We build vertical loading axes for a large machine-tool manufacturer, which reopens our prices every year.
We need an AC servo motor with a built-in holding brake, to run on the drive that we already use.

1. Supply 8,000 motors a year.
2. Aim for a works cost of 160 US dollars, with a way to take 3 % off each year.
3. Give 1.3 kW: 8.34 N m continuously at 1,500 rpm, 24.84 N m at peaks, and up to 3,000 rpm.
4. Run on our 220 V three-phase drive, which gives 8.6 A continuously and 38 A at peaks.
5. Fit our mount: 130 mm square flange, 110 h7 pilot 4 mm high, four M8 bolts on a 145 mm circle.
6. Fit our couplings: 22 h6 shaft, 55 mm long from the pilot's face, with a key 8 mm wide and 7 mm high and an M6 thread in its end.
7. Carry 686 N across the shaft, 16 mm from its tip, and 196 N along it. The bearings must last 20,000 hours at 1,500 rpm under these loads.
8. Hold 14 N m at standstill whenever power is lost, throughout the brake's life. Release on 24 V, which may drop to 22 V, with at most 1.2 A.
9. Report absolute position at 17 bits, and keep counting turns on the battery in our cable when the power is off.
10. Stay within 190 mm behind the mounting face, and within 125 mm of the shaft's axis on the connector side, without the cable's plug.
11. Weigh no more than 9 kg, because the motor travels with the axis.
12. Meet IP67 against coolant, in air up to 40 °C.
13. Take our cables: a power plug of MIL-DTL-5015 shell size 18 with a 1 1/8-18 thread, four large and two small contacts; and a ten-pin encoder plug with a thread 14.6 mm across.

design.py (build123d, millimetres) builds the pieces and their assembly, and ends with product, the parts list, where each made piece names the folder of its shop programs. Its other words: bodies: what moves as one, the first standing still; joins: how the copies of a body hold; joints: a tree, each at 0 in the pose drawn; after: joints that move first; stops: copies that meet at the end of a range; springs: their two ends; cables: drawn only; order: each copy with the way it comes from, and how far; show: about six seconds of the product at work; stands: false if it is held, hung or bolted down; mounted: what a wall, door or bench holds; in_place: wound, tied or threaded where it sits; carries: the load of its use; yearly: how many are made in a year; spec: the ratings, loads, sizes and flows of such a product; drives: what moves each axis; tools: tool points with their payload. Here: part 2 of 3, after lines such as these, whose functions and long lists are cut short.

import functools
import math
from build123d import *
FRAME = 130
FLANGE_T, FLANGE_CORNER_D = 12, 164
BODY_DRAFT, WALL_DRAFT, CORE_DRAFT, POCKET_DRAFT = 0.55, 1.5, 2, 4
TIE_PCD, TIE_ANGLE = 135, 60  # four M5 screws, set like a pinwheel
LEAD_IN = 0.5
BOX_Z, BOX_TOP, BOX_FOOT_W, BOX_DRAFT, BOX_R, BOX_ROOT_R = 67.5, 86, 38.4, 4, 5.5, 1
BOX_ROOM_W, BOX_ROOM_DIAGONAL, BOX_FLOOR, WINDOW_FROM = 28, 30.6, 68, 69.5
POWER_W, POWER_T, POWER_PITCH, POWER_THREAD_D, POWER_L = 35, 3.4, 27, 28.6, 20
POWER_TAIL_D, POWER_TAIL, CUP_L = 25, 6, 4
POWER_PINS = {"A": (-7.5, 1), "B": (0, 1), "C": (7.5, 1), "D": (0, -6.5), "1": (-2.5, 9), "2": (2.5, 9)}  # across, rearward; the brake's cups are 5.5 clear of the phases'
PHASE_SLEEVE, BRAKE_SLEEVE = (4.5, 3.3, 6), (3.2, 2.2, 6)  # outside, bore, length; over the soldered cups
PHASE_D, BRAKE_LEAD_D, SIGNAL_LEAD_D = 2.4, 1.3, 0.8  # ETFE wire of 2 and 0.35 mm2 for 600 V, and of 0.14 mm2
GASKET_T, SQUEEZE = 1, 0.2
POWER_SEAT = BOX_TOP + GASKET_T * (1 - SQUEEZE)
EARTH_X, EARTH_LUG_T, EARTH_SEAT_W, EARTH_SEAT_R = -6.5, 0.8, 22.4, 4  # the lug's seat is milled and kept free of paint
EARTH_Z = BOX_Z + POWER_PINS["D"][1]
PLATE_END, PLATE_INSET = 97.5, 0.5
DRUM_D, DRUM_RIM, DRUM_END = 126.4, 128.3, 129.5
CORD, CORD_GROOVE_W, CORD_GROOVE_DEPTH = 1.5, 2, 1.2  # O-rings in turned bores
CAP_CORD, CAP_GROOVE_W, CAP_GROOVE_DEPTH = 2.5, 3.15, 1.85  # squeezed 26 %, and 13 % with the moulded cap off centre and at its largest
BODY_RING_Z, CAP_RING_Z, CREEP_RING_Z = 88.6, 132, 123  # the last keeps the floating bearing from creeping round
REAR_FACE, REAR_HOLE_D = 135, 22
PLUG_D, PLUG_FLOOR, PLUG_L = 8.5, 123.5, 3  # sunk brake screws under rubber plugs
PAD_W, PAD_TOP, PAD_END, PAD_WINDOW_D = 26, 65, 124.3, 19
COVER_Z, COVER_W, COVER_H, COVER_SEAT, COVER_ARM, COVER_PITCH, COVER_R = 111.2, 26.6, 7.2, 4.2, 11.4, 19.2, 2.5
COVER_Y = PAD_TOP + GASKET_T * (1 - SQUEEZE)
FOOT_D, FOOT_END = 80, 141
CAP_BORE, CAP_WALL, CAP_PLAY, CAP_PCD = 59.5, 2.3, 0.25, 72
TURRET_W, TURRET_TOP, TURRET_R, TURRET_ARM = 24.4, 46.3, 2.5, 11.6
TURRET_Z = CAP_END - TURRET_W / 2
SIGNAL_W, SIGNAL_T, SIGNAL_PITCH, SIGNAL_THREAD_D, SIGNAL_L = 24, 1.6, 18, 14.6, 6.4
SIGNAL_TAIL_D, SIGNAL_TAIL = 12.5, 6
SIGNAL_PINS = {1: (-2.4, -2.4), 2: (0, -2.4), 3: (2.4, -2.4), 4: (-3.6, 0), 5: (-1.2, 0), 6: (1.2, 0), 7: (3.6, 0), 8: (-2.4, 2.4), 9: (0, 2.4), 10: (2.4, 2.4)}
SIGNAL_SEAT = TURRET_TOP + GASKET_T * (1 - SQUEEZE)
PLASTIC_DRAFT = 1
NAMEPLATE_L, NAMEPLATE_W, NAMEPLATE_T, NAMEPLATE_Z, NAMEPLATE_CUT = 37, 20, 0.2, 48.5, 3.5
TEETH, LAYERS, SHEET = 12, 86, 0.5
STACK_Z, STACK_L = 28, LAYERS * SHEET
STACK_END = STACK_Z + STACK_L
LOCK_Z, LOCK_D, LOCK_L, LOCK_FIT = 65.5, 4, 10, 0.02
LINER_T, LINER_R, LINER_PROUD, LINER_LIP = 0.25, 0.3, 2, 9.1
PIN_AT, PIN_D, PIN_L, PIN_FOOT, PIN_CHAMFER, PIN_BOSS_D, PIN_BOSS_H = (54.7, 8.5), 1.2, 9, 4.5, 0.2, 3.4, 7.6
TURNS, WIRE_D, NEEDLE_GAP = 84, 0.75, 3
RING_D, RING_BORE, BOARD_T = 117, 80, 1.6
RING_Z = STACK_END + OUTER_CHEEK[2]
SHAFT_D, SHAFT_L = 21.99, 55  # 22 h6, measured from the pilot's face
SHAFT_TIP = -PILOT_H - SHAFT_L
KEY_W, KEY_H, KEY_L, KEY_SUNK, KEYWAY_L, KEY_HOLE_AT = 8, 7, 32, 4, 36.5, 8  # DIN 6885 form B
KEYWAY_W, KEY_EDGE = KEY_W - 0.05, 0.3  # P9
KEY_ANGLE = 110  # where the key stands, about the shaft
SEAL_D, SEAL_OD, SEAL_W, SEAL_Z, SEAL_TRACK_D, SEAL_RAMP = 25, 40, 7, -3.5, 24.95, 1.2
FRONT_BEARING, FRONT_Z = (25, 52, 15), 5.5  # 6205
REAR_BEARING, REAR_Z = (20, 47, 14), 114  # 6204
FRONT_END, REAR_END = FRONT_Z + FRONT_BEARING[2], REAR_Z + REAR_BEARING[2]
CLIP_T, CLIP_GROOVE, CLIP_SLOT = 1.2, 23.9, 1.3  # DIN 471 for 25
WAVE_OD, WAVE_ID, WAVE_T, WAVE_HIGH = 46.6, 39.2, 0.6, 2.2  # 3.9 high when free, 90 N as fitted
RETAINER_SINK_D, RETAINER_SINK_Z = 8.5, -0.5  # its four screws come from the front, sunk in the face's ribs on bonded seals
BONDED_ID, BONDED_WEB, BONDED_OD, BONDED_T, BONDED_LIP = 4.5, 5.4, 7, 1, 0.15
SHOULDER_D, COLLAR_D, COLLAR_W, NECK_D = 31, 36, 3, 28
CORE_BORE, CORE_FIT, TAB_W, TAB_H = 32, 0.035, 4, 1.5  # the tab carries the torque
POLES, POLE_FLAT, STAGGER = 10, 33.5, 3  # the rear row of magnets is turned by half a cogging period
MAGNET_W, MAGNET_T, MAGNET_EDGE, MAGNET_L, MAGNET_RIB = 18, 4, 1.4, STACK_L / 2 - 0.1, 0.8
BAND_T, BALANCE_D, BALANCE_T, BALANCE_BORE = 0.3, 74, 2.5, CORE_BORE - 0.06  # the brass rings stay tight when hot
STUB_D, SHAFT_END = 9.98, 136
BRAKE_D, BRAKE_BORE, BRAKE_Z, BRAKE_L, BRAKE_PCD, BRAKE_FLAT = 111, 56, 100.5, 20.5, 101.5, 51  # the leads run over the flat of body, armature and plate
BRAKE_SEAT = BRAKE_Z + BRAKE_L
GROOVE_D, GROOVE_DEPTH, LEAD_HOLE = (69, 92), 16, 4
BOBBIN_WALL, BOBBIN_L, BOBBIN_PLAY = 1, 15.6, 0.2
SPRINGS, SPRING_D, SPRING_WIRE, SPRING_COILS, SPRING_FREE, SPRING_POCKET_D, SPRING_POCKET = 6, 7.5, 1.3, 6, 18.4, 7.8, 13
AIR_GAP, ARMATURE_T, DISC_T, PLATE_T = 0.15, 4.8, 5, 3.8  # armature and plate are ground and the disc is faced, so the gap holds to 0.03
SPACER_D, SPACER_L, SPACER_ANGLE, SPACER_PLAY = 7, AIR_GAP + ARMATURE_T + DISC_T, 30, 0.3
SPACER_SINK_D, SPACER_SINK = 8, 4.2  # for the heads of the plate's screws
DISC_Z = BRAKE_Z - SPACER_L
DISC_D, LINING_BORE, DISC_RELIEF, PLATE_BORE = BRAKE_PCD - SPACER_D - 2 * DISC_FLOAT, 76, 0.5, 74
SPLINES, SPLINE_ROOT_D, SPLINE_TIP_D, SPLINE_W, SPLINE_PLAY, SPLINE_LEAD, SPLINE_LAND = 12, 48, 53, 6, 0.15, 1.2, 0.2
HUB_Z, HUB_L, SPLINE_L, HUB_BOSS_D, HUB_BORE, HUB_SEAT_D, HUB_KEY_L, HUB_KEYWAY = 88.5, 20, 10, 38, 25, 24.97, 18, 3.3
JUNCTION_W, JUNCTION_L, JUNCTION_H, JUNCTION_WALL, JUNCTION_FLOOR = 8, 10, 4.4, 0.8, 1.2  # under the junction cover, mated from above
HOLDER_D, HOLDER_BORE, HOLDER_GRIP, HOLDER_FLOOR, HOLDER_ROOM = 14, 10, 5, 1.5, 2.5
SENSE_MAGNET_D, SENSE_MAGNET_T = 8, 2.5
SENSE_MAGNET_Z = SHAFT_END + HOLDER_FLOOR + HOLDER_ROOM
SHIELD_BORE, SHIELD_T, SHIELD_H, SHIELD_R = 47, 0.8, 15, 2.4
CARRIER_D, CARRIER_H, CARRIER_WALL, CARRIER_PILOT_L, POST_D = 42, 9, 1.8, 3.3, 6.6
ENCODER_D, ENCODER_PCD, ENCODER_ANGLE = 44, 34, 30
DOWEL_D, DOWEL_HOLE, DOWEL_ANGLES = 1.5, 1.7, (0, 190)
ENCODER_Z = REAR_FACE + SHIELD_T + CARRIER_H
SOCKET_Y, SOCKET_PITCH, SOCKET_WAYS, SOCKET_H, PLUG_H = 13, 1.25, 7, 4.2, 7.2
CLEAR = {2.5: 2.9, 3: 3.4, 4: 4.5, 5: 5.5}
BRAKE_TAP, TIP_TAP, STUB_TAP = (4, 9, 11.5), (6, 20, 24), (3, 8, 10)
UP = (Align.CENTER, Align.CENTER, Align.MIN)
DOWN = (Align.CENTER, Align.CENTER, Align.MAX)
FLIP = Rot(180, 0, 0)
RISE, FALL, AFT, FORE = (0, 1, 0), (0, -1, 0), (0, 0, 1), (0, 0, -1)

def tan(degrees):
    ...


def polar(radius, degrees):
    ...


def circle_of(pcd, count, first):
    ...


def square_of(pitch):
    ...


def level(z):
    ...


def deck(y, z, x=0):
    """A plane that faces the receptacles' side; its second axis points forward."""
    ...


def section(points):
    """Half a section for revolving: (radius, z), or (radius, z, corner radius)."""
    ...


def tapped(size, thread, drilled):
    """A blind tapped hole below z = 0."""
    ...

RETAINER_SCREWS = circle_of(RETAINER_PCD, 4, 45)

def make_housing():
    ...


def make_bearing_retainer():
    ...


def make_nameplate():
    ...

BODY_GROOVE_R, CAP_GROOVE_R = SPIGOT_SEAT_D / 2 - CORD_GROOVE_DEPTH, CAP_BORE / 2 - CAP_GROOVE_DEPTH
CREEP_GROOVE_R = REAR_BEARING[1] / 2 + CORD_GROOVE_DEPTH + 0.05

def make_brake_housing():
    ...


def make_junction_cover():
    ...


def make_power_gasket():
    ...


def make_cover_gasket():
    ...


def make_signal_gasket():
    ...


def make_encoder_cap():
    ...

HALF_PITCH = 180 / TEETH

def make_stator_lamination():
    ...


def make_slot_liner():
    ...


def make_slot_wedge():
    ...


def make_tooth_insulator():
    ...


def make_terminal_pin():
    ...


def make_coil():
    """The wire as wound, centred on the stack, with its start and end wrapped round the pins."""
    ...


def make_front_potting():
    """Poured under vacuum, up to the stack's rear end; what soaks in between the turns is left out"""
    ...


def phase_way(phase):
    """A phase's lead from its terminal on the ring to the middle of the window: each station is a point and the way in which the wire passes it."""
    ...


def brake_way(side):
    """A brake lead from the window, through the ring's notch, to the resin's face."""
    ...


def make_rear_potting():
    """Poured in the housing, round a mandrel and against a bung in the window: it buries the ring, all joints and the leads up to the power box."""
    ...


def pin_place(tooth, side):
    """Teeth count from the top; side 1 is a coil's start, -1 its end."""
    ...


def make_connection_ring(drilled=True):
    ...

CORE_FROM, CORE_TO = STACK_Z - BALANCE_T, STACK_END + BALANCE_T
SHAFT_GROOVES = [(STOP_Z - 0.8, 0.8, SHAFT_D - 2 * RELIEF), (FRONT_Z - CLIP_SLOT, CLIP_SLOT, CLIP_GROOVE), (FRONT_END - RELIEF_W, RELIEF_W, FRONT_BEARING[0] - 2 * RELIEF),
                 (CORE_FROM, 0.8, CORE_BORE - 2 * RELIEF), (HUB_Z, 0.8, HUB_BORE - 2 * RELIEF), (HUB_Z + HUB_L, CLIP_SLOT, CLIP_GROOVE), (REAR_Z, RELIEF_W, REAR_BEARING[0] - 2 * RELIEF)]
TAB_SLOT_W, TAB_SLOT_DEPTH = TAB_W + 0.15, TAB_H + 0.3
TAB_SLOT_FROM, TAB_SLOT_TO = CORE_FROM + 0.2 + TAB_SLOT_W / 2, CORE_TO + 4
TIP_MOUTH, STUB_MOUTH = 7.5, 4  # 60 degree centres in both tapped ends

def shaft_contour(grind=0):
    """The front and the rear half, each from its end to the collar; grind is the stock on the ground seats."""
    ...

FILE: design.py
def make_shaft():
    ahead, behind = shaft_contour()
    side = lambda radius, z: Plane((radius, 0, z), x_dir=(0, 0, 1), z_dir=(1, 0, 0))
    with BuildPart() as shaft:
        revolve(section([(0, SHAFT_TIP), *ahead, *behind[-2::-1], (0, SHAFT_END)]), Axis.Z)
        for z, width, root in SHAFT_GROOVES:
            with BuildSketch(level(z)):
                Circle(COLLAR_D)
                Circle(root / 2, mode=Mode.SUBTRACT)
            extrude(amount=width, mode=Mode.SUBTRACT)
        with BuildSketch(side(SHAFT_D / 2 - KEY_SUNK, SHAFT_TIP)):
            SlotOverall(2 * KEYWAY_L, KEYWAY_W)
        with BuildSketch(side(HUB_BORE / 2 - KEY_SUNK, HUB_Z + HUB_L / 2)):
            SlotOverall(HUB_KEY_L, KEYWAY_W)
        with BuildSketch(side(CORE_BORE / 2 - TAB_SLOT_DEPTH, (TAB_SLOT_FROM + TAB_SLOT_TO) / 2)):  # for the laminations' tabs
            SlotCenterToCenter(TAB_SLOT_TO - TAB_SLOT_FROM, TAB_SLOT_W)
        extrude(amount=KEY_H, mode=Mode.SUBTRACT)
        with Locations(Location((0, 0, SHAFT_TIP), (180, 0, 0))):
            add(tapped(*TIP_TAP), mode=Mode.SUBTRACT)  # M6
            Cone(0, TIP_MOUTH / 2, TIP_MOUTH / 2 / tan(30), align=DOWN, mode=Mode.SUBTRACT)
        with Locations((0, 0, SHAFT_END)):
            add(tapped(*STUB_TAP), mode=Mode.SUBTRACT)
            Cone(0, STUB_MOUTH / 2, STUB_MOUTH / 2 / tan(30), align=DOWN, mode=Mode.SUBTRACT)
    return shaft.part


def make_output_key():
    with BuildPart() as key:
        Box(KEY_L, KEY_W, KEY_H, align=(Align.MIN, Align.CENTER, Align.MIN))
        fillet(key.edges().filter_by(Axis.X), KEY_EDGE)
        with Locations((KEY_HOLE_AT, 0)):
            Cylinder(1.5, KEY_H, align=UP, mode=Mode.SUBTRACT)  # M3, to jack it out
    return key.part


def rotor_corners():
    """Ten flats with a low rib between each two magnets; the poles lie half the stagger off the tab."""
    seat, rib = MAGNET_W / 2 + 0.05, POLE_FLAT + MAGNET_RIB
    pole = [(rib, -seat), (POLE_FLAT, -seat), (POLE_FLAT, seat), (rib, seat)]
    return [polar(math.hypot(x, y), math.degrees(math.atan2(y, x)) + STAGGER / 2 + k * 360 / POLES) for k in range(POLES) for x, y in pole]


STACKING_PCD, STACKING_HOLE = 49, 4


def make_rotor_lamination():
    with BuildPart() as lamination:
        with BuildSketch():
            Polygon(*rotor_corners(), align=None)
            Circle(CORE_BORE / 2, mode=Mode.SUBTRACT)
            with Locations((CORE_BORE / 2 - TAB_H, 0)):
                Rectangle(2 * TAB_H, TAB_W, align=(Align.MIN, Align.CENTER))
            with Locations(*circle_of(STACKING_PCD, 5, 180)):
                Circle(STACKING_HOLE / 2, mode=Mode.SUBTRACT)
        extrude(amount=SHEET)
    return lamination.part


def make_magnet():
    with BuildPart() as magnet:
        with BuildSketch():
            with BuildLine():
                Polyline((MAGNET_EDGE, MAGNET_W / 2), (0, MAGNET_W / 2), (0, -MAGNET_W / 2), (MAGNET_EDGE, -MAGNET_W / 2))
                ThreePointArc((MAGNET_EDGE, -MAGNET_W / 2), (MAGNET_T, 0), (MAGNET_EDGE, MAGNET_W / 2))
            make_face()
        extrude(amount=MAGNET_L)
    return magnet.part


def tube(outer, inner, length):
    with BuildPart() as plain:
        with BuildSketch():
            Circle(outer / 2)
            Circle(inner / 2, mode=Mode.SUBTRACT)
        extrude(amount=length)
    return plain.part


def make_magnet_band():
    return tube(2 * (POLE_FLAT + MAGNET_T + BAND_T), 2 * (POLE_FLAT + MAGNET_T), STACK_L)


def make_balance_ring():
    return tube(BALANCE_D, BALANCE_BORE, BALANCE_T)


# ================================================================ brake
def make_brake_body():
    """Its pole face lies on z = 0."""
    with BuildPart() as body:
        revolve(section([(BRAKE_BORE / 2, 0), (BRAKE_D / 2, 0), (BRAKE_D / 2, BRAKE_L - LEAD_IN), (BRAKE_D / 2 - LEAD_IN, BRAKE_L), (BRAKE_BORE / 2 + 1, BRAKE_L), (BRAKE_BORE / 2, BRAKE_L - 1)]), Axis.Z)
        with BuildSketch():
            Circle(GROOVE_D[1] / 2)
            Circle(GROOVE_D[0] / 2, mode=Mode.SUBTRACT)
        extrude(amount=GROOVE_DEPTH, mode=Mode.SUBTRACT)
        with Locations(*circle_of(BRAKE_PCD, SPRINGS, 0)):
            Cylinder(SPRING_POCKET_D / 2, SPRING_POCKET, align=UP, mode=Mode.SUBTRACT)
        with Locations((0, BRAKE_FLAT)):
            Box(BRAKE_D, 5, BRAKE_L, align=(Align.CENTER, Align.MIN, Align.MIN), mode=Mode.SUBTRACT)
        with Locations(deck(BRAKE_FLAT, COVER_Z - BRAKE_Z)):  # passes the coil's leads and takes the socket's foot
            Cylinder(LEAD_HOLE / 2, BRAKE_FLAT - GROOVE_D[1] / 2 + 1, align=DOWN, mode=Mode.SUBTRACT)
        with Locations(level(BRAKE_L)), Locations(*circle_of(BRAKE_PCD, 3, SPACER_ANGLE)):
            CounterBoreHole(CLEAR[4] / 2, SPACER_SINK_D / 2, SPACER_SINK, BRAKE_L)
        with Locations(level(BRAKE_L)), Locations(*circle_of(BRAKE_PCD, 4, 45)):
            add(tapped(*BRAKE_TAP), mode=Mode.SUBTRACT)
    return body.part


BOBBIN_IN, BOBBIN_OUT = GROOVE_D[0] / 2 + BOBBIN_PLAY, GROOVE_D[1] / 2 - BOBBIN_PLAY
BOBBIN_BARREL, BOBBIN_ROOT = BOBBIN_IN + BOBBIN_WALL + 0.15, BOBBIN_WALL + 0.3


def make_brake_bobbin():
    with BuildPart() as bobbin:
        revolve(section([(BOBBIN_IN + 0.15, 0), (BOBBIN_OUT, 0), (BOBBIN_OUT, BOBBIN_WALL), (BOBBIN_BARREL, BOBBIN_ROOT), (BOBBIN_BARREL, BOBBIN_L - BOBBIN_ROOT), (BOBBIN_OUT, BOBBIN_L - BOBBIN_WALL),
                         (BOBBIN_OUT, BOBBIN_L), (BOBBIN_IN, BOBBIN_L)]), Axis.Z)
    return bobbin.part


def make_brake_coil():
    return tube(2 * BOBBIN_OUT - 0.6, 2 * BOBBIN_BARREL, BOBBIN_L - 2 * BOBBIN_ROOT)


def make_brake_spring():
    return tube(SPRING_D, SPRING_D - 2 * SPRING_WIRE, SPRING_POCKET + AIR_GAP)


def brake_outline(bore):
    with BuildSketch() as outline:
        Circle(BRAKE_D / 2)
        Circle(bore / 2, mode=Mode.SUBTRACT)
        with Locations((0, BRAKE_FLAT)):
            Rectangle(BRAKE_D, BRAKE_D, align=(Align.CENTER, Align.MIN), mode=Mode.SUBTRACT)
    return outline.sketch


def make_brake_armature():
    with BuildPart() as armature:
        with BuildSketch():
            add(brake_outline(BRAKE_BORE))
            with PolarLocations(BRAKE_PCD / 2 + SPACER_D, 3, SPACER_ANGLE):  # notches that slide on the spacers
                SlotCenterToCenter(2 * SPACER_D, SPACER_D + SPACER_PLAY, mode=Mode.SUBTRACT)
        extrude(amount=ARMATURE_T)
    return armature.part


def make_brake_plate():
    with BuildPart() as plate:
        with BuildSketch():
            add(brake_outline(PLATE_BORE))
            with Locations(*circle_of(BRAKE_PCD, 3, SPACER_ANGLE)):
                Circle(2, mode=Mode.SUBTRACT)  # M4
        extrude(amount=PLATE_T)
    return plate.part


SPACER_BORE, SPACER_CHAMFER = 4.2, 0.3


def make_brake_spacer():
    with BuildPart() as spacer:
        Cylinder(SPACER_D / 2, SPACER_L, align=UP)
        chamfer(spacer.edges().filter_by(GeomType.CIRCLE), SPACER_CHAMFER)
        Cylinder(SPACER_BORE / 2, SPACER_L, align=UP, mode=Mode.SUBTRACT)
    return spacer.part


def spline_outline(plane, play=0):
    with BuildSketch(plane) as outline:
        with PolarLocations(0, SPLINES, 180 / SPLINES):
            Rectangle(SPLINE_TIP_D / 2 + play, SPLINE_W + 2 * play, align=(Align.MIN, Align.CENTER))
        Circle(SPLINE_ROOT_D / 2 + play)
        fillet([v for v in outline.vertices() if abs(v.Y) > 1e-6], 0.7)
    return outline.sketch


def make_friction_disc():
    with BuildPart() as disc:
        lining, middle = LINING_BORE / 2, DISC_T / 2
        revolve(section([(0, DISC_RELIEF), (lining - 1, DISC_RELIEF), (lining, 0), (DISC_D / 2 - 0.1, 0), (DISC_D / 2, middle), (DISC_D / 2 - 0.1, DISC_T), (lining, DISC_T), (lining - 1, DISC_T - DISC_RELIEF), (0, DISC_T - DISC_RELIEF)]), Axis.Z)
        mouth = [spline_outline(level(DISC_RELIEF), SPLINE_PLAY + LEAD_IN), spline_outline(level(DISC_RELIEF + LEAD_IN), SPLINE_PLAY + 0.05)]
        loft([*mouth, spline_outline(level(DISC_T), SPLINE_PLAY)], ruled=True, mode=Mode.SUBTRACT)
    return disc.part


def make_brake_hub():
    with BuildPart() as hub:
        extrude(spline_outline(Plane.XY), SPLINE_L - SPLINE_LEAD)
        loft([spline_outline(level(SPLINE_L - SPLINE_LEAD), -SPLINE_LAND), spline_outline(level(SPLINE_L), -SPLINE_LEAD)], ruled=True)  # lead-in on tips, flanks and roots
        Cylinder(HUB_BOSS_D / 2, HUB_L, align=UP)
        Cone(HUB_BORE / 2 + 0.8, HUB_BORE / 2, LEAD_IN, align=UP, mode=Mode.SUBTRACT)
        with BuildSketch():
            Circle(HUB_BORE / 2)
            Rectangle(HUB_BORE / 2 + HUB_KEYWAY, KEY_W + 0.04, align=(Align.MIN, Align.CENTER))
        extrude(amount=HUB_L, mode=Mode.SUBTRACT)
    return hub.part


# ================================================================ encoder
HOLDER_L = HOLDER_GRIP + HOLDER_FLOOR + HOLDER_ROOM + SENSE_MAGNET_T
HOLDER_HEAD_D, HOLDER_POCKET_D, HOLDER_CHAMFER = 6, SENSE_MAGNET_D + 0.05, 0.3


def make_magnet_holder():
    floor, seat, c = HOLDER_GRIP + HOLDER_FLOOR, HOLDER_L - SENSE_MAGNET_T, HOLDER_CHAMFER
    with BuildPart() as holder:
        revolve(section([(HOLDER_BORE / 2 + c, 0), (HOLDER_D / 2, 0), (HOLDER_D / 2, HOLDER_L - c), (HOLDER_D / 2 - c, HOLDER_L), (HOLDER_POCKET_D / 2 + c, HOLDER_L), (HOLDER_POCKET_D / 2, HOLDER_L - c), (HOLDER_POCKET_D / 2, seat),
                         (HOLDER_HEAD_D / 2, seat), (HOLDER_HEAD_D / 2, floor), (CLEAR[3] / 2, floor), (CLEAR[3] / 2, HOLDER_GRIP), (HOLDER_BORE / 2, HOLDER_GRIP), (HOLDER_BORE / 2, c)]), Axis.Z)
    return holder.part


def shield_section():
    inner, outer = SHIELD_BORE / 2, SHIELD_BORE / 2 + SHIELD_T
    return section([(0, 0), (outer, 0, SHIELD_R + SHIELD_T), (outer, SHIELD_H), (inner, SHIELD_H), (inner, SHIELD_T, SHIELD_R), (0, SHIELD_T)])


SHIELD_HOLE = REAR_HOLE_D + 0.2


def make_encoder_shield():
    with BuildPart() as shield:
        revolve(shield_section(), Axis.Z)
        with BuildSketch():
            Circle(SHIELD_HOLE / 2)
            with Locations(*circle_of(ENCODER_PCD, 3, ENCODER_ANGLE)):
                Circle(CLEAR[3] / 2)
        extrude(amount=SHIELD_T, mode=Mode.SUBTRACT)
    return shield.part


DOWEL_R = (CARRIER_D - CARRIER_WALL) / 2 - 0.1


def make_encoder_carrier():
    outer, pilot, wall = CARRIER_D / 2, REAR_HOLE_D / 2 - 0.1, CARRIER_WALL
    with BuildPart() as carrier:
        revolve(section([(pilot - wall + 0.1, -CARRIER_PILOT_L), (pilot - 0.4, -CARRIER_PILOT_L), (pilot, 0.5 - CARRIER_PILOT_L), (pilot, 0), (outer, 0), (outer - 0.12, CARRIER_H), (outer - wall, CARRIER_H),
                         (outer - wall - 0.15, wall, 0.6), (pilot - wall + 0.2, wall)]), Axis.Z)
        with BuildSketch():
            with Locations(*circle_of(ENCODER_PCD, 3, ENCODER_ANGLE)):
                Circle(POST_D / 2)
        extrude(amount=CARRIER_H, taper=PLASTIC_DRAFT)
        with BuildSketch(level(CARRIER_H)):
            with Locations(*circle_of(ENCODER_PCD, 3, ENCODER_ANGLE)):
                Circle(CLEAR[3] / 2 + 0.05)
        extrude(amount=-CARRIER_H, taper=PLASTIC_DRAFT * 0.6, mode=Mode.SUBTRACT)
        with BuildSketch(level(CARRIER_H)):  # two dowels centre the sensor and key the board
            with Locations(*[polar(DOWEL_R, angle) for angle in DOWEL_ANGLES]):
                Circle(DOWEL_D / 2)
        extrude(amount=BOARD_T, taper=2 * PLASTIC_DRAFT)
    return carrier.part


def make_encoder_board():
    with BuildPart() as board:
        with BuildSketch():
            Circle(ENCODER_D / 2)
            with Locations(*circle_of(ENCODER_PCD, 3, ENCODER_ANGLE)):
                Circle(1.6, mode=Mode.SUBTRACT)
            with Locations(*[polar(DOWEL_R, angle) for angle in DOWEL_ANGLES]):
                Circle(DOWEL_HOLE / 2, mode=Mode.SUBTRACT)
        extrude(amount=BOARD_T)
    return board.part


# ================================================================ bought parts
def receptacle(side, corner, thick, pitch, hole, thread_d, lead, length, plain, bore, tail_d, tail, pins):
    """A square-flanged male receptacle, its flange on z = 0; pins are (x, y, diameter)."""
    crest, root, top = thread_d / 2, thread_d / 2 - 0.55 * lead, thick + length
    turns = int((length - plain) / lead)
    threads = [p for k in range(turns) for p in ((root, thick + k * lead + 0.1), (crest, thick + (k + 0.45) * lead), (crest, thick + (k + 0.6) * lead), (root, thick + (k + 0.95) * lead))]
    with BuildPart() as shell:
        with BuildSketch():
            RectangleRounded(side, side, corner)
            with Locations(*square_of(pitch)):
                Circle(hole / 2, mode=Mode.SUBTRACT)
        extrude(amount=thick)
        revolve(section([(0, -tail), (tail_d / 2, -tail), (tail_d / 2, 0), (root, 0), *threads, (root, top - 0.4), (root - 0.4, top), (bore / 2, top), (bore / 2, thick + 1), (0, thick + 1)]), Axis.Z)
        with Locations((0, bore / 2, thick)):  # polarising key
            Box(bore / 12, bore / 10, length - 2, align=UP)
        for x, y, d in pins:
            with Locations((x, y, thick)):
                Cylinder(d / 2, 0.72 * length, align=UP)
            with Locations((x, y, -tail)):
                Cylinder(0.7 * d, CUP_L, align=DOWN)
    return shell.part


def make_power_receptacle():
    pins = [(x, -z, 2.4 if name.isalpha() else 1.6) for name, (x, z) in POWER_PINS.items()]
    return receptacle(POWER_W, 3.8, POWER_T, POWER_PITCH, 3.2, POWER_THREAD_D, 25.4 / 18, POWER_L, 2.5, 24.4, POWER_TAIL_D, POWER_TAIL, pins)


def make_signal_receptacle():
    pins = [(x, -z, 0.9) for x, z in SIGNAL_PINS.values()]
    return receptacle(SIGNAL_W, TURRET_R, SIGNAL_T, SIGNAL_PITCH, 2.8, SIGNAL_THREAD_D, 0.9, SIGNAL_L, 0.8, 11.8, SIGNAL_TAIL_D, SIGNAL_TAIL, pins)


LUG_BARREL_TOP = 5.5


def make_earth_lug():
    with BuildPart() as lug:
        with BuildSketch():
            Circle(4)
            Rectangle(-EARTH_X + 1.8, 3.6, align=(Align.MIN, Align.CENTER))
            Circle(2.15, mode=Mode.SUBTRACT)
        extrude(amount=EARTH_LUG_T)
        with Locations((-EARTH_X, 0)):
            Cylinder(1.7, LUG_BARREL_TOP, align=UP)
    return lug.part


def make_phase_sleeve():
    return tube(*PHASE_SLEEVE)


def make_brake_sleeve():
    return tube(*BRAKE_SLEEVE)


def make_junction_socket():
    """A tray that is open at the top, and in front for the plug's leads; its hollow foot lines the hole for the coil's."""
    wide, long, foot = JUNCTION_W - 2 * JUNCTION_WALL, JUNCTION_L - 2 * JUNCTION_WALL, BRAKE_FLAT - GROOVE_D[1] / 2
    with BuildPart() as socket:
        Box(JUNCTION_W, JUNCTION_L, JUNCTION_H, align=UP)
        with Locations((0, 0, JUNCTION_FLOOR)):
            Box(wide, long, JUNCTION_H, align=UP, mode=Mode.SUBTRACT)
            with Locations((0, long / 2)):
                Box(wide - 2, JUNCTION_L / 2, JUNCTION_H, align=UP, mode=Mode.SUBTRACT)
        with Locations((0, 0, -foot)):
            add(tube(LEAD_HOLE - 0.1, LEAD_HOLE - 1, foot))
    return socket.part


def make_junction_plug():
    """Its nose keys it in the socket's open front."""
    wide, long, high = JUNCTION_W - 2 * JUNCTION_WALL - 0.1, JUNCTION_L - 2 * JUNCTION_WALL - 0.1, JUNCTION_H - JUNCTION_FLOOR
    with BuildPart() as plug:
        Box(wide, long, high, align=UP)
        Box(wide - 2, JUNCTION_L / 2, high, align=(Align.CENTER, Align.MIN, Align.MIN))
    return plug.part


SOCKET_L = (SOCKET_WAYS - 1) * SOCKET_PITCH + 4.5


def make_encoder_socket():
    with BuildPart() as socket:
        Box(SOCKET_L, 4.2, SOCKET_H, align=UP)
        with Locations((0, 0, 1.2)):
            Box(SOCKET_L - 1.8, 3, SOCKET_H, align=UP, mode=Mode.SUBTRACT)
            with Locations((0, 2)):  # keyway
                Box(4, 2, SOCKET_H, align=UP, mode=Mode.SUBTRACT)
    return socket.part


def make_encoder_plug():
    with BuildPart() as plug:
        Box(SOCKET_L - 1.9, 2.9, PLUG_H - 1.2, align=UP)
        with Locations((0, 1.8)):
            Box(3.9, 1, PLUG_H - 1.2, align=UP)
    return plug.part


def make_angle_sensor():
    """TSSOP-16, hanging under z = 0."""
    with BuildPart() as chip:
        Box(4.4, 5, 1.1, align=DOWN)
        with GridLocations(5.4, 0.65, 2, 8):
            Box(1.1, 0.25, 0.5, align=DOWN)
    return chip.part


def make_encoder_magnet():
    with BuildPart() as magnet:
        Cylinder(SENSE_MAGNET_D / 2, SENSE_MAGNET_T, align=UP)
        chamfer(magnet.edges().filter_by(GeomType.CIRCLE), 0.2)
    return magnet.part


BALL_D, BALL_PLAY, BEARING_SEAL_T = 7.94, 0.04, 0.8


def inner_ring(size, balls):
    """A deep-groove bearing's inner ring, with its balls."""
    bore, outside, width = size
    pitch = (bore + outside) / 2
    with BuildPart() as ring:
        add(tube(pitch - 0.6 * BALL_D, bore, width))
        chamfer(ring.edges().filter_by(GeomType.CIRCLE).group_by(SortBy.RADIUS)[0], 0.3)
        with Locations((0, 0, width / 2)), PolarLocations(pitch / 2, balls, 180 / balls):
            Sphere(BALL_D / 2)
    return ring.part


def outer_ring(size):
    """Its outer ring, with the raceway and both seals."""
    bore, outside, width = size
    pitch = (bore + outside) / 2
    with BuildPart() as ring:
        add(tube(outside, pitch + 0.6 * BALL_D, width))
        chamfer(ring.edges().filter_by(GeomType.CIRCLE).group_by(SortBy.RADIUS)[-1], 0.3)
        with Locations((0, 0, width / 2)):
            Torus(pitch / 2, BALL_D / 2 + BALL_PLAY, mode=Mode.SUBTRACT)
        with Locations((0, 0, 0.5), (0, 0, width - 0.5 - BEARING_SEAL_T)):
            add(tube(pitch + BALL_D, pitch - 0.6 * BALL_D + 0.4, BEARING_SEAL_T))
    return ring.part


def make_front_inner_ring():
    return inner_ring(FRONT_BEARING, 9)


def make_front_outer_ring():
    return outer_ring(FRONT_BEARING)


def make_rear_inner_ring():
    return inner_ring(REAR_BEARING, 8)


def make_rear_outer_ring():
    return outer_ring(REAR_BEARING)


def make_shaft_seal():
    r, h, w = SEAL_D / 2, (SEAL_OD - SEAL_D) / 2, SEAL_W
    case = [(0.93, 0), (1, 0.1), (1, 0.9), (0.93, 1), (0.76, 1), (0.72, 0.95), (0.72, 0.28)]
    lips = [(0.3, 0.28), (0.25, 0.42), (0.3, 0.56), (0.4, 0.62), (0.4, 0.7), (0.3, 0.76), (0.36, 0.8), (0.36, 0.88), (0.3, 0.95), (0.23, 0.95), (-0.03, 0.72), (0.205, 0.28), (0.21, 0.18), (-0.02, 0.1), (-0.02, 0.04), (0.22, 0)]
    with BuildPart() as seal:
        revolve(section([*[(r + a * h, b * w) for a, b in case], *[(r + a * w, b * w) for a, b in lips]]), Axis.Z)
    return seal.part


def make_wave_washer():
    wave = (WAVE_HIGH - WAVE_T) / 2
    edge = lambda d: Edge.make_spline([(*polar(d / 2, a), wave + wave * math.cos(math.radians(3 * a))) for a in range(0, 360, 10)], periodic=True)
    with BuildPart() as washer:
        extrude(Face.make_surface_from_curves(edge(WAVE_ID), edge(WAVE_OD)), amount=WAVE_T, dir=(0, 0, 1))
    return washer.part


def make_circlip():
    inner, lug, back, gap, wide, hole = CLIP_GROOVE / 2, 4.4, 3, 4.2, 4, 2
    across = gap / 2 + wide / 2
    with BuildPart() as ring:
        with BuildSketch() as flat:
            with Locations((0, 0.2 * back)):
                Circle(inner + 0.8 * back)
            with Locations((-across, -0.6 * inner), (across, -0.6 * inner)):
                Rectangle(wide, inner + lug, align=(Align.CENTER, Align.MAX))
            Circle(inner + lug, mode=Mode.INTERSECT)
            Circle(inner, mode=Mode.SUBTRACT)
            Rectangle(gap, inner + 2 * lug, align=(Align.CENTER, Align.MAX), mode=Mode.SUBTRACT)
            fillet(flat.vertices(), 0.15 * back)
            down = math.sqrt((inner + lug - hole) ** 2 - across**2)
            with Locations((-across, -down), (across, -down)):
                Circle(hole / 2, mode=Mode.SUBTRACT)
        extrude(amount=CLIP_T)
    return ring.part


def make_hub_key():
    with BuildPart() as key:
        with BuildSketch():
            SlotOverall(HUB_KEY_L, KEY_W)
        extrude(amount=KEY_H)
        chamfer(key.edges().filter_by(Axis.Z, reverse=True), KEY_EDGE)
    return key.part


def make_stator_dowel():
    with BuildPart() as dowel:
        Cylinder(LOCK_D / 2, LOCK_L, align=UP)
        chamfer(dowel.edges().filter_by(GeomType.CIRCLE), 0.4)
    return dowel.part


def o_ring(root, cord=CORD):
    """The stock size, in steps of half a millimetre, that lies on a groove's root."""
    with BuildPart() as ring:
        Torus(round(4 * root) / 4 + cord / 2, cord / 2)
    return ring.part


def make_body_o_ring():
    return o_ring(BODY_GROOVE_R)


def make_cap_o_ring():
    return o_ring(math.floor(2 * CAP_GROOVE_R) / 2, CAP_CORD)


def make_creep_o_ring():
    return o_ring(CREEP_GROOVE_R - CORD)


def make_bonded_seal_ring():
    return tube(BONDED_OD, BONDED_WEB, BONDED_T)


def make_bonded_seal_lip():
    inner, outer, t = BONDED_ID / 2, BONDED_WEB / 2 - 0.01, BONDED_T
    crest = (inner + outer) / 2
    with BuildPart() as lip:
        revolve(section([(inner, 0.3 * t), (crest - 0.1, -BONDED_LIP), (crest, -BONDED_LIP), (outer, 0), (outer, t), (crest, t + BONDED_LIP), (crest - 0.1, t + BONDED_LIP), (inner, 0.7 * t)]), Axis.Z)
    return lip.part


def make_sealing_plug():
    with BuildPart() as plug:
        Cylinder(PLUG_D / 2 + 0.45, PLUG_L, align=UP)
        chamfer(plug.edges().filter_by(GeomType.CIRCLE), 0.6)
    return plug.part


def lock_washer(outer, inner, thick):
    with BuildPart() as washer:
        add(tube(outer, inner, thick))
        with Locations(Location((outer / 2, 0, thick / 2), (30, 0, 0))):
            Box(outer / 2, 0.3, 4 * thick, mode=Mode.SUBTRACT)
    return washer.part


TIE_WASHER_T, EARTH_WASHER_T = 1.2, 0.9


def make_tie_washer():
    return lock_washer(9.2, 5.1, TIE_WASHER_T)


def make_earth_washer():
    return lock_washer(7.6, 4.1, EARTH_WASHER_T)


def screw(size, length, head_d, head_h, crown, key=None, point=0.12):
    """The head stands on z = 0, its rim rounded by crown; key is the hexagon socket, or else it has a cross recess."""
    tip = point * size
    with BuildPart() as bolt:
        revolve(section([(0, -length), (size / 2 - min(tip, 0.4 * size), -length), (size / 2, tip - length), (size / 2, 0), (head_d / 2, 0), (head_d / 2, head_h, crown), (0, head_h)]), Axis.Z)
        with BuildSketch(level(head_h)):
            if key:
                RegularPolygon(key / 2, 6, major_radius=False)
            else:
                Rectangle(0.55 * head_d, 0.13 * head_d)
                Rectangle(0.13 * head_d, 0.55 * head_d)
        extrude(amount=-0.6 * head_h, mode=Mode.SUBTRACT)
    return bolt.part


def make_tie_screw():
    return screw(5, 20, 8.5, 5, 0.5, key=4)


def make_cap_screw():
    return screw(3, 16, 5.5, 3, 0.3, key=2.5)


def make_button_screw():
    return screw(4, 10, 7.6, 2.2, 1.8, key=2.5)


def make_retainer_screw():
    return screw(4, 25, 7.6, 2.2, 1.8, key=2.5)


def make_plate_screw():
    return screw(4, 30, 7.6, 2.2, 1.8, key=2.5)


def make_earth_screw():
    return screw(4, 8, 7.6, 2.2, 1.8, key=2.5)


def make_power_screw():
    return screw(3, 10, 5.6, 2.4, 1.3)


def make_holder_screw():
    return screw(3, 8, 5.6, 2.4, 1.3)


def make_board_screw():
    return screw(3, 16, 5.6, 2.4, 1.3)


def make_cover_screw():
    return screw(2.5, 10, 5, 2.1, 1.1)


def make_signal_screw():
    return screw(2.5, 8, 4.8, 2.07, 1.1, point=0.8)


# ================================================================ assembly
MOTOR = Location(Plane((0, 0, FRAME / 2), x_dir=(0, 1, 0), z_dir=(1, 0, 0)))
ROTOR = MOTOR * Rot(0, 0, KEY_ANGLE)
ARMATURE_Z = BRAKE_Z - AIR_GAP - ARMATURE_T
BOBBIN_Z = BRAKE_Z + GROOVE_DEPTH - BOBBIN_L
CUP_ROOT = POWER_SEAT - POWER_TAIL


def at(z, x=0, y=0):
    return MOTOR * Pos(x, y, z)


def on_top(y, z, x=0):
    return MOTOR * deck(y, z, x).location


def on_shaft(radius, z):
    return ROTOR * Plane((radius, 0, z), x_dir=(0, 0, 1), z_dir=(1, 0, 0)).location


def on_tooth(tooth, z):
    return at(z) * Rot(0, 0, 90 + tooth * 360 / TEETH)


if __name__ == "__main__":
    stator_lamination, rotor_lamination, insulator, liner, wedge, coil = make_stator_lamination(), make_rotor_lamination(), make_tooth_insulator(), make_slot_liner(), make_slot_wedge(), make_coil()
    pin, magnet, balance_ring, circlip, spring, spacer = make_terminal_pin(), make_magnet(), make_balance_ring(), make_circlip(), make_brake_spring(), make_brake_spacer()
    flank = FRAME / 2 - (NAMEPLATE_Z - FLANGE_T) * tan(BODY_DRAFT)
    assembly = Compound(children=[
        MOTOR * make_housing(),  # Housing-1
        MOTOR * make_brake_housing(),  # Brake housing-1
        MOTOR * make_encoder_cap(),  # Encoder cap-1
        on_top(COVER_Y, COVER_Z) * make_junction_cover(),  # Junction cover-1
        Pos(NAMEPLATE_Z, -flank, FRAME / 2) * Rot(0, 0, BODY_DRAFT) * Rot(90, 0, 0) * make_nameplate(),  # Nameplate-1
        ROTOR * make_shaft(),  # Shaft-1
        on_shaft(SHAFT_D / 2 - KEY_SUNK, SHAFT_TIP) * make_output_key(),  # Output key-1
        at(SEAL_Z) * make_shaft_seal(),  # Shaft seal-1
        at(FRONT_Z) * make_front_outer_ring(),  # Front outer ring-1
        at(FRONT_Z) * make_front_inner_ring(),  # Front inner ring-1
        at(FRONT_END) * make_bearing_retainer(),  # Bearing retainer-1
        *[at(RETAINER_SINK_Z, *p) * FLIP * make_bonded_seal_ring() for p in RETAINER_SCREWS],  # Bonded seal ring
        *[at(RETAINER_SINK_Z, *p) * FLIP * make_bonded_seal_lip() for p in RETAINER_SCREWS],  # Bonded seal lip
        *[at(RETAINER_SINK_Z - BONDED_T, *p) * FLIP * make_retainer_screw() for p in RETAINER_SCREWS],  # Retainer screw
        *[at(z) * circlip for z in (FRONT_Z - CLIP_T, HUB_Z + HUB_L)],  # Circlip
        at(REAR_Z) * make_rear_outer_ring(),  # Rear outer ring-1
        at(REAR_Z) * make_rear_inner_ring(),  # Rear inner ring-1
        at(REAR_END) * make_wave_washer(),  # Wave washer-1
        at(CREEP_RING_Z) * make_creep_o_ring(),  # Creep O-ring-1
        *[at(STACK_Z + k * SHEET) * stator_lamination for k in range(LAYERS)],  # Stator lamination
        on_top(BOX_FLOOR - LOCK_L, LOCK_Z) * make_stator_dowel(),  # Stator dowel-1
        *[on_tooth(k, STACK_Z - LINER_PROUD) * Rot(0, 0, HALF_PITCH) * liner for k in range(TEETH)],  # Slot liner
        *[on_tooth(k, STACK_Z - LINER_PROUD) * Rot(0, 0, HALF_PITCH) * wedge for k in range(TEETH)],  # Slot wedge
        *[on_tooth(k, STACK_Z) * FLIP * insulator for k in range(TEETH)],  # Tooth insulator
        *[on_tooth(k, STACK_END) * insulator for k in range(TEETH)],  # Tooth insulator
        *[at(STACK_END + PIN_FOOT, *pin_place(k, side)) * pin for k in range(TEETH) for side in (1, -1)],  # Terminal pin
        *[on_tooth(k, STACK_Z + STACK_L / 2) * coil for k in range(TEETH)],  # Coil
        at(STACK_Z) * FLIP * make_front_potting(),  # Front potting-1
        at(STACK_END) * make_rear_potting(),  # Rear potting-1
        at(RING_Z) * make_connection_ring(),  # Connection ring-1
        *[ROTOR * Pos(0, 0, STACK_Z + k * SHEET) * rotor_lamination for k in range(LAYERS // 2)],  # Rotor lamination
        *[ROTOR * Pos(0, 0, STACK_Z + (k + 1) * SHEET) * FLIP * rotor_lamination for k in range(LAYERS // 2, LAYERS)],  # Rotor lamination
        *[ROTOR * Rot(0, 0, k * 360 / POLES + way * STAGGER / 2) * Pos(POLE_FLAT, 0, z) * magnet for way, z in ((1, STACK_Z), (-1, STACK_END - MAGNET_L)) for k in range(POLES)],  # Magnet
        at(STACK_Z) * make_magnet_band(),  # Magnet band-1
        *[at(z) * balance_ring for z in (CORE_FROM, STACK_END)],  # Balance ring
        on_shaft(HUB_BORE / 2 - KEY_SUNK, HUB_Z + HUB_L / 2) * make_hub_key(),  # Hub key-1
        ROTOR * Pos(0, 0, HUB_Z) * make_brake_hub(),  # Brake hub-1
        ROTOR * Pos(0, 0, DISC_Z) * make_friction_disc(),  # Friction disc-1
        at(BRAKE_Z) * make_brake_body(),  # Brake body-1
        at(BOBBIN_Z) * make_brake_bobbin(),  # Brake bobbin-1
        at(BOBBIN_Z + BOBBIN_ROOT) * make_brake_coil(),  # Brake coil-1
        *[at(BRAKE_Z - AIR_GAP, *p) * spring for p in circle_of(BRAKE_PCD, SPRINGS, 0)],  # Brake spring
        at(ARMATURE_Z) * make_brake_armature(),  # Brake armature-1
        *[at(DISC_Z, *p) * spacer for p in circle_of(BRAKE_PCD, 3, SPACER_ANGLE)],  # Brake spacer
        at(DISC_Z - PLATE_T) * make_brake_plate(),  # Brake plate-1
        *[at(BRAKE_SEAT - SPACER_SINK, *p) * make_plate_screw() for p in circle_of(BRAKE_PCD, 3, SPACER_ANGLE)],  # Plate screw
        *[at(PLUG_FLOOR, *p) * make_button_screw() for p in circle_of(BRAKE_PCD, 4, 45)],  # Brake screw
        *[at(DRUM_RIM + 0.5 - PLUG_L, *p) * make_sealing_plug() for p in circle_of(BRAKE_PCD, 4, 45)],  # Sealing plug

        on_top(BRAKE_FLAT, COVER_Z) * make_junction_socket(),  # Junction socket-1
        on_top(BRAKE_FLAT + JUNCTION_FLOOR, COVER_Z) * make_junction_plug(),  # Junction plug-1
        at(BODY_RING_Z) * make_body_o_ring(),  # Body O-ring-1
        *[at(PLATE_END, *p) * make_tie_washer() for p in circle_of(TIE_PCD, 4, TIE_ANGLE)],  # Tie washer
        *[at(PLATE_END + TIE_WASHER_T, *p) * make_tie_screw() for p in circle_of(TIE_PCD, 4, TIE_ANGLE)],  # Tie screw
        at(SHAFT_END - HOLDER_GRIP) * make_magnet_holder(),  # Magnet holder-1
        at(SHAFT_END + HOLDER_FLOOR) * make_holder_screw(),  # Holder screw-1
        at(SENSE_MAGNET_Z) * make_encoder_magnet(),  # Encoder magnet-1
        at(REAR_FACE) * make_encoder_shield(),  # Encoder shield-1
        at(REAR_FACE + SHIELD_T) * make_encoder_carrier(),  # Encoder carrier-1
        at(ENCODER_Z) * make_encoder_board(),  # Encoder board-1
        at(ENCODER_Z) * make_angle_sensor(),  # Angle sensor-1
        at(ENCODER_Z + BOARD_T, 0, SOCKET_Y) * make_encoder_socket(),  # Encoder socket-1
        at(ENCODER_Z + BOARD_T + 1.2, 0, SOCKET_Y) * make_encoder_plug(),  # Encoder plug-1
        *[at(ENCODER_Z + BOARD_T, *p) * make_board_screw() for p in circle_of(ENCODER_PCD, 3, ENCODER_ANGLE)],  # Board screw
        at(CAP_RING_Z) * make_cap_o_ring(),  # Cap O-ring-1
        *[at(FOOT_END, *p) * make_cap_screw() for p in circle_of(CAP_PCD, 4, 45)],  # Cap screw
        on_top((TURRET_TOP + SIGNAL_SEAT - GASKET_T) / 2, TURRET_Z) * make_signal_gasket(),  # Signal gasket-1
        on_top(SIGNAL_SEAT, TURRET_Z) * make_signal_receptacle(),  # Signal receptacle-1
        *[on_top(SIGNAL_SEAT + SIGNAL_T, TURRET_Z + z, x) * make_signal_screw() for x, z in square_of(SIGNAL_PITCH)],  # Signal screw
        on_top((PAD_TOP + COVER_Y - GASKET_T) / 2, COVER_Z) * make_cover_gasket(),  # Cover gasket-1
        *[on_top(COVER_Y + COVER_SEAT, COVER_Z + z, x) * make_cover_screw() for x, z in square_of(COVER_PITCH)],  # Cover screw
        on_top(BOX_FLOOR, EARTH_Z, EARTH_X) * make_earth_lug(),  # Earth lug-1
        on_top(BOX_FLOOR + EARTH_LUG_T, EARTH_Z, EARTH_X) * make_earth_washer(),  # Earth washer-1
        on_top(BOX_FLOOR + EARTH_LUG_T + EARTH_WASHER_T, EARTH_Z, EARTH_X) * make_earth_screw(),  # Earth screw-1
        on_top((BOX_TOP + POWER_SEAT - GASKET_T) / 2, BOX_Z) * make_power_gasket(),  # Power gasket-1
        on_top(POWER_SEAT, BOX_Z) * make_power_receptacle(),  # Power receptacle-1
        *[on_top(CUP_ROOT - PHASE_SLEEVE[2], BOX_Z + z, x) * make_phase_sleeve() for x, z in map(POWER_PINS.get, "ABC")],  # Phase sleeve
        *[on_top(CUP_ROOT - BRAKE_SLEEVE[2], BOX_Z + z, x) * make_brake_sleeve() for x, z in map(POWER_PINS.get, "12")],  # Brake sleeve
        *[on_top(POWER_SEAT + POWER_T, BOX_Z + z, x) * make_power_screw() for x, z in square_of(POWER_PITCH)],  # Power screw
    ])


# ================================================================ wiring
def spot(x, y, z):
    """A point of the motor's own frame, in the product's."""
    return [round(z, 2), round(x, 2), round(y + FRAME / 2, 2)]


def lead(d, colour, *stations):
    """Each station is a point and the way in which the wire passes it."""
    return {"d": d, "finish": f"{colour} plastic", "through": [["frame", spot(*p), [round(way[2], 3), round(way[0], 3), round(way[1], 3)]] for p, way in stations]}


def power_cup(name):
    return POWER_PINS[name][0], CUP_ROOT - CUP_L, BOX_Z + POWER_PINS[name][1]


def phase_lead(phase, pin, colour):
    """From the window it swings forward to its cup in two equal bends."""
    way, cup = phase_way(phase), Vector(power_cup(pin))
    chord = (cup - way[-1][0]).normalized()
    return lead(PHASE_D, colour, *way, (tuple((cup + way[-1][0]) / 2), tuple(chord * 2 * chord.Y - RISE)), (power_cup(pin), RISE))


def brake_leads(side, pin, colour):
    x, y = side * (BRAKE_LEAD_D + 0.1) / 2, BRAKE_FLAT + (JUNCTION_FLOOR + JUNCTION_H) / 2
    supply = lead(BRAKE_LEAD_D, colour, (power_cup(pin), FALL), *brake_way(side), ((x, y, COVER_Z - JUNCTION_L / 2), AFT))
    coil = lead(BRAKE_LEAD_D, colour, ((x, BOBBIN_OUT - 0.3, COVER_Z), RISE), ((x, BRAKE_FLAT, COVER_Z), RISE))
    return [supply, coil]


def signal_lead(way, pin, colour):
    """It lies in a loop, long enough to reach the plug with the cap lifted."""
    x, top, (across, along), turn = (way - SOCKET_WAYS // 2) * SOCKET_PITCH, ENCODER_Z + BOARD_T + PLUG_H, SIGNAL_PINS[pin], 3.5
    return lead(SIGNAL_LEAD_D, colour, ((x, SOCKET_Y, top), AFT), ((x, SOCKET_Y - turn, top + turn), FALL), ((x, -SOCKET_Y - turn, top + turn), FALL), ((x, -SOCKET_Y - 2 * turn, top + 2 * turn), AFT),
                ((x, -SOCKET_Y - turn, top + 3 * turn), RISE), ((x, SOCKET_Y, top + 3 * turn), RISE), ((across, SIGNAL_SEAT - SIGNAL_TAIL - CUP_L, TURRET_Z + along), RISE))


# Rails, all from the drive's cabinet, which also holds the fuses, the overload trip and the stop contactor that cuts the phases and the brake's supply:
#   220 V three-phase, 8.61 A (37.95 A peak): power pins A, B, C (41 A peak) -> leads of 2 mm2 -> connection ring U, V, W (38 A) -> pins -> twelve coils in star
#   earth: power pin D, which is bonded to the receptacle's shell -> lug on a bare seat, under a screw of its own in the housing
#   24 V, 1 A: power pins 1, 2 -> junction plug and socket -> brake coil; without it the springs close the brake
#   5 V, 0.1 A and the cable's 3.6 V battery: signal pins 4, 9 and 5, 6 -> encoder plug -> encoder board; RS-485 data on 1, 2; shield on 10
SIGNAL_WAYS = [(4, "red"), (1, "blue"), (5, "brown"), (2, "purple"), (9, "black"), (6, "white"), (10, "grey")]
# The resin holds the leads clear of the stack and the window's edge; in the smooth power box they are 20 longer than drawn, so that the receptacle lifts for soldering
CABLES = [
    phase_lead("U", "A", "red"), phase_lead("V", "B", "white"), phase_lead("W", "C", "black"),
    lead(PHASE_D, "green", ((POWER_PINS["D"][0], BOX_FLOOR + LUG_BARREL_TOP, EARTH_Z), RISE), (power_cup("D"), RISE)),
    *brake_leads(-1, "1", "brown"), *brake_leads(1, "2", "blue"),
    *[signal_lead(way, pin, colour) for way, (pin, colour) in enumerate(SIGNAL_WAYS)],
]


# ================================================================ product
def copies(name, count, first=1):
    return [f"{name}-{k}" for k in range(first, first + count)]


def put(names, way, travel, **more):
    return {"put": [names] if isinstance(names, str) else names, "from": way, "travel": travel, **more}


def made(folder, material, finish, **more):
    return {"folder": folder, "material": material, "finish": finish, **more}


def bought(name, material, finish, grams, **more):
    return {"bought": name, "material": material, "finish": finish, "grams": grams, **more}


def chained(names):
    return [[a, b, "glue"] for a, b in zip(names, names[1:])]


def radial(degrees):
    return [0, *(round(v, 4) for v in polar(1, degrees))]


REAR, FRONT, TOP, BELOW = [1, 0, 0], [-1, 0, 0], [0, 0, 1], [0, 0, -1]
KEY_WAY = radial(KEY_ANGLE)
STATOR, CORE, COILS = copies("Stator lamination", LAYERS), copies("Rotor lamination", LAYERS), copies("Coil", TEETH)
INSULATORS, PINS, MAGNETS, LINERS = copies("Tooth insulator", 2 * TEETH), copies("Terminal pin", 2 * TEETH), copies("Magnet", 2 * POLES), copies("Slot liner", TEETH)
WEDGES, SLEEVES, PACKS = copies("Slot wedge", TEETH), [*copies("Phase sleeve", 3), *copies("Brake sleeve", 2)], (CORE[:LAYERS // 2], CORE[LAYERS // 2:])
BLACK, BRIGHT, DARK_STEEL = "#18181b paint", "bright steel", "blackened steel"
LOCKED = [("Retainer screw", 4, "Bearing retainer-1"), ("Power screw", 4, "Housing-1"), ("Plate screw", 3, "Brake plate-1"), ("Brake screw", 4, "Brake body-1"), ("Holder screw", 1, "Shaft-1"),
          ("Board screw", 3, "Brake housing-1"), ("Cap screw", 4, "Brake housing-1"), ("Cover screw", 4, "Brake housing-1")]
FRONT_BALLS, REAR_BALLS = "sealed deep-groove ball bearing 6205-2RS, 25 x 52 x 15", "sealed deep-groove ball bearing 6204-2RS, 20 x 47 x 14"
JUNCTION, ENCODER_PLUG = "keyed low-profile connector, mated from above, 2 poles, 50 V 3 A, 125 C", "JST GH connector, 7 poles, 1.25 pitch, 105 C"
BONDED_SEAL = "self-centring bonded seal M4, 4.5 x 7 x 1, fkm"

product = {
    "name": "AC servo motor with brake, 130 frame, 1.3 kW",
    "yearly": 8000,
    "pieces": {
        "Housing": made("housing", "aluminium A356", BLACK),
        "Brake housing": made("brake_housing", "aluminium A380", BLACK),
        "Encoder cap": made("encoder_cap", "PBT-GF30 V0", "#3a3a42 plastic"),
        "Junction cover": made("junction_cover", "PBT-GF30 V0", "#1c1c20 plastic"),
        "Nameplate": made("nameplate", "PET", "#45454c plastic"),
        "Shaft": made("shaft", "steel C45", BRIGHT),
        "Output key": made("output_key", "steel C45", BRIGHT),
        "Bearing retainer": made("bearing_retainer", "steel DC01", "zinc steel"),
        "Stator lamination": made("stator_lamination", "electrical steel M400-50A", "steel"),
        "Slot liner": made("slot_liner", "PET", "#efe6c8 plastic"),  # NMN laminate of class F, 155 C: polyester film between two aramid papers
        "Slot wedge": made("slot_wedge", "PET", "#efe6c8 plastic"),  # the same laminate
        "Tooth insulator": made("tooth_insulator", "PPS-GF40", "#8a6f4d plastic"),
        "Terminal pin": made("terminal_pin", "brass C260", "tin"),
        "Connection ring": made("connection_ring", "FR4", "green plastic"),
        "Rotor lamination": made("rotor_lamination", "electrical steel M400-50A", "steel"),
        "Balance ring": made("balance_ring", "brass C260", "brass"),
        "Brake hub": made("brake_hub", "sintered steel", "steel"),
        "Friction disc": made("friction_disc", "bakelite", "#5b4630 plastic"),  # a filled, resin-bonded brake lining with a friction of 0.4 on dry steel
        "Brake body": made("brake_body", "mild steel S235", "zinc steel"),
        "Brake bobbin": made("brake_bobbin", "PBT-GF30 V0", "#e6dfc8 plastic"),
        "Brake spring": made("brake_spring", "spring steel", "steel"),
        "Brake armature": made("brake_armature", "mild steel S235", DARK_STEEL),
        "Brake spacer": made("brake_spacer", "stainless steel 303", "stainless steel"),
        "Brake plate": made("brake_plate", "mild steel S235", DARK_STEEL),
        "Magnet holder": made("magnet_holder", "brass C360", "brass"),
        "Encoder shield": made("encoder_shield", "steel DC01", "zinc steel"),
        "Encoder carrier": made("encoder_carrier", "PBT-GF30 V0", "black plastic"),
        "Encoder board": made("encoder_board", "FR4", "green plastic"),
        "Power gasket": made("power_gasket", "rubber NBR", "black rubber"),
        "Cover gasket": made("cover_gasket", "rubber NBR", "black rubber"),
        "Signal gasket": made("signal_gasket", "rubber NBR", "black rubber"),
        "Coil": bought(f"enamelled copper wire {WIRE_D} mm, class F, 11.8 m, wound on the tooth in {TURNS} turns", "copper", "copper", 46),
        "Front potting": bought("filled epoxy potting resin, class F, 55 cm3", "epoxy", "#2b2b2b plastic", 93),
        "Rear potting": bought("filled epoxy potting resin, class F, 53 cm3", "epoxy", "#2b2b2b plastic", 90),
        "Brake coil": bought("enamelled copper wire 0.39 mm, class F, 165 m, wound on the bobbin in 645 turns: 24 ohm, 24 V 24 W", "copper", "copper", 175),
        "Magnet": bought(f"neodymium loaf magnet N42SH {MAGNET_W} x {MAGNET_T} x {MAGNET_L:.1f}, nickel plated", "NdFeB", "nickel", 9.1),
        "Magnet band": bought("resin-impregnated glass banding tape 0.3 mm", "glass fibre", "#c9c08a plastic", 6),
        "Encoder magnet": bought("diametrically magnetised neodymium disc magnet 8 x 2.5", "NdFeB", "nickel", 0.95),
        "Angle sensor": bought("magnetic angle sensor chip MT6835, TSSOP-16, read at 17 bit", "epoxy", "black plastic", 0.06),
        "Encoder socket": bought(ENCODER_PLUG, "PA6", "white plastic", 0.2),
        "Encoder plug": bought(ENCODER_PLUG, "PA6", "white plastic", 0.2),
        "Junction socket": bought(JUNCTION, "PA6-GF30", "white plastic", 0.3),
        "Junction plug": bought(JUNCTION, "PA6-GF30", "white plastic", 0.2),
        "Power receptacle": bought("box receptacle connector MIL-DTL-5015 shell 18, 4 + 2 pins, 500 V, size 12 contacts for 41 A peak and 23 A continuous, earth contact bonded to the shell, IP67", "aluminium", "#141417 paint", 32),
        "Phase sleeve": bought("silicone insulating sleeve 3.3 x 4.5 x 6, 4 kV", "silicone", "black rubber", 0.05),
        "Brake sleeve": bought("silicone insulating sleeve 2.2 x 3.2 x 6, 4 kV", "silicone", "black rubber", 0.03),
        "Signal receptacle": bought("flanged circular encoder connector, 10 pins, 30 V 3 A, IP67", "zinc", "#1c1c20 paint", 9),
        "Earth lug": bought("angled ring terminal 2.5 mm2, M4", "copper, tinned", "tin", 0.8),
        "Front outer ring": bought(FRONT_BALLS, "bearing steel 100Cr6", BRIGHT, 66),
        "Front inner ring": bought(FRONT_BALLS, "bearing steel 100Cr6", BRIGHT, 62),
        "Rear outer ring": bought(REAR_BALLS, "bearing steel 100Cr6", BRIGHT, 55),
        "Rear inner ring": bought(REAR_BALLS, "bearing steel 100Cr6", BRIGHT, 51),
        "Shaft seal": bought("rotary shaft seal 25 x 40 x 7, type AS, fkm", "rubber FKM", "black rubber", 11.8),
        "Wave washer": bought("wave spring washer for bearing 6204, 46.6 x 39.2 x 0.6, 90 N", "spring steel", BRIGHT, 2.3, flexible=True),
        "Circlip": bought("shaft circlip DIN 471 25 x 1.2, groove 23.9 x 1.3", "spring steel", "blackened spring steel", 1.8),
        "Hub key": bought("parallel key DIN6885 A 8 x 7 x 18, steel C45", "steel C45", BRIGHT, 7.1),
        "Stator dowel": {"bought": "ISO2338 4x10"},
        "Body O-ring": {"bought": "ORING 118x1.5"},
        "Cap O-ring": {"bought": "ORING 55x2.5"},
        "Creep O-ring": {"bought": "ORING 46.5x1.5"},
        "Bonded seal ring": bought(BONDED_SEAL, "zinc steel", "zinc steel", 0.12),
        "Bonded seal lip": bought(BONDED_SEAL, "rubber FKM", "black rubber", 0.01),
        "Sealing plug": bought("rubber sealing plug for an 8.5 mm hole", "rubber NBR", "black rubber", 0.2),
        "Tie washer": bought("spring lock washer M5, DIN 127 B, 5.1 x 9.2 x 1.2", "spring steel", DARK_STEEL, 0.4),
        "Earth washer": bought("spring lock washer M4, DIN 127 B, 4.1 x 7.6 x 0.9, captive on its screw", "zinc steel", "zinc steel", 0.2),
        "Tie screw": {"bought": "ISO4762 M5x20", "finish": DARK_STEEL},
        "Cap screw": {"bought": "ISO4762 M3x16", "finish": DARK_STEEL},
        "Retainer screw": {"bought": "ISO7380 M4x25", "finish": DARK_STEEL},
        "Brake screw": {"bought": "ISO7380 M4x10"},
        "Plate screw": {"bought": "ISO7380 M4x30"},
        "Earth screw": {"bought": "ISO7380 M4x8"},
        "Power screw": {"bought": "ISO7045 M3x10", "finish": DARK_STEEL},
        "Cover screw": {"bought": "ISO7045 M2.5x10", "finish": DARK_STEEL},
        "Signal screw": {"bought": "TAPPING 2.5x8", "finish": DARK_STEEL},
        "Holder screw": {"bought": "ISO7045 M3x8", "finish": "stainless steel"},
        "Board screw": {"bought": "ISO7045 M3x16", "finish": "stainless steel"},
    },
    "bodies": {
        "frame": ["Housing-1"],
        "rotor": ["Shaft-1", "Output key-1", "Front inner ring-1", "Rear inner ring-1", *copies("Circlip", 2), *CORE, *MAGNETS, "Magnet band-1", *copies("Balance ring", 2),
                  "Hub key-1", "Brake hub-1", "Friction disc-1", "Magnet holder-1", "Holder screw-1", "Encoder magnet-1"],  # the disc also floats along its splines, and the balls run slower than their ring
        "armature": ["Brake armature-1"],
    },
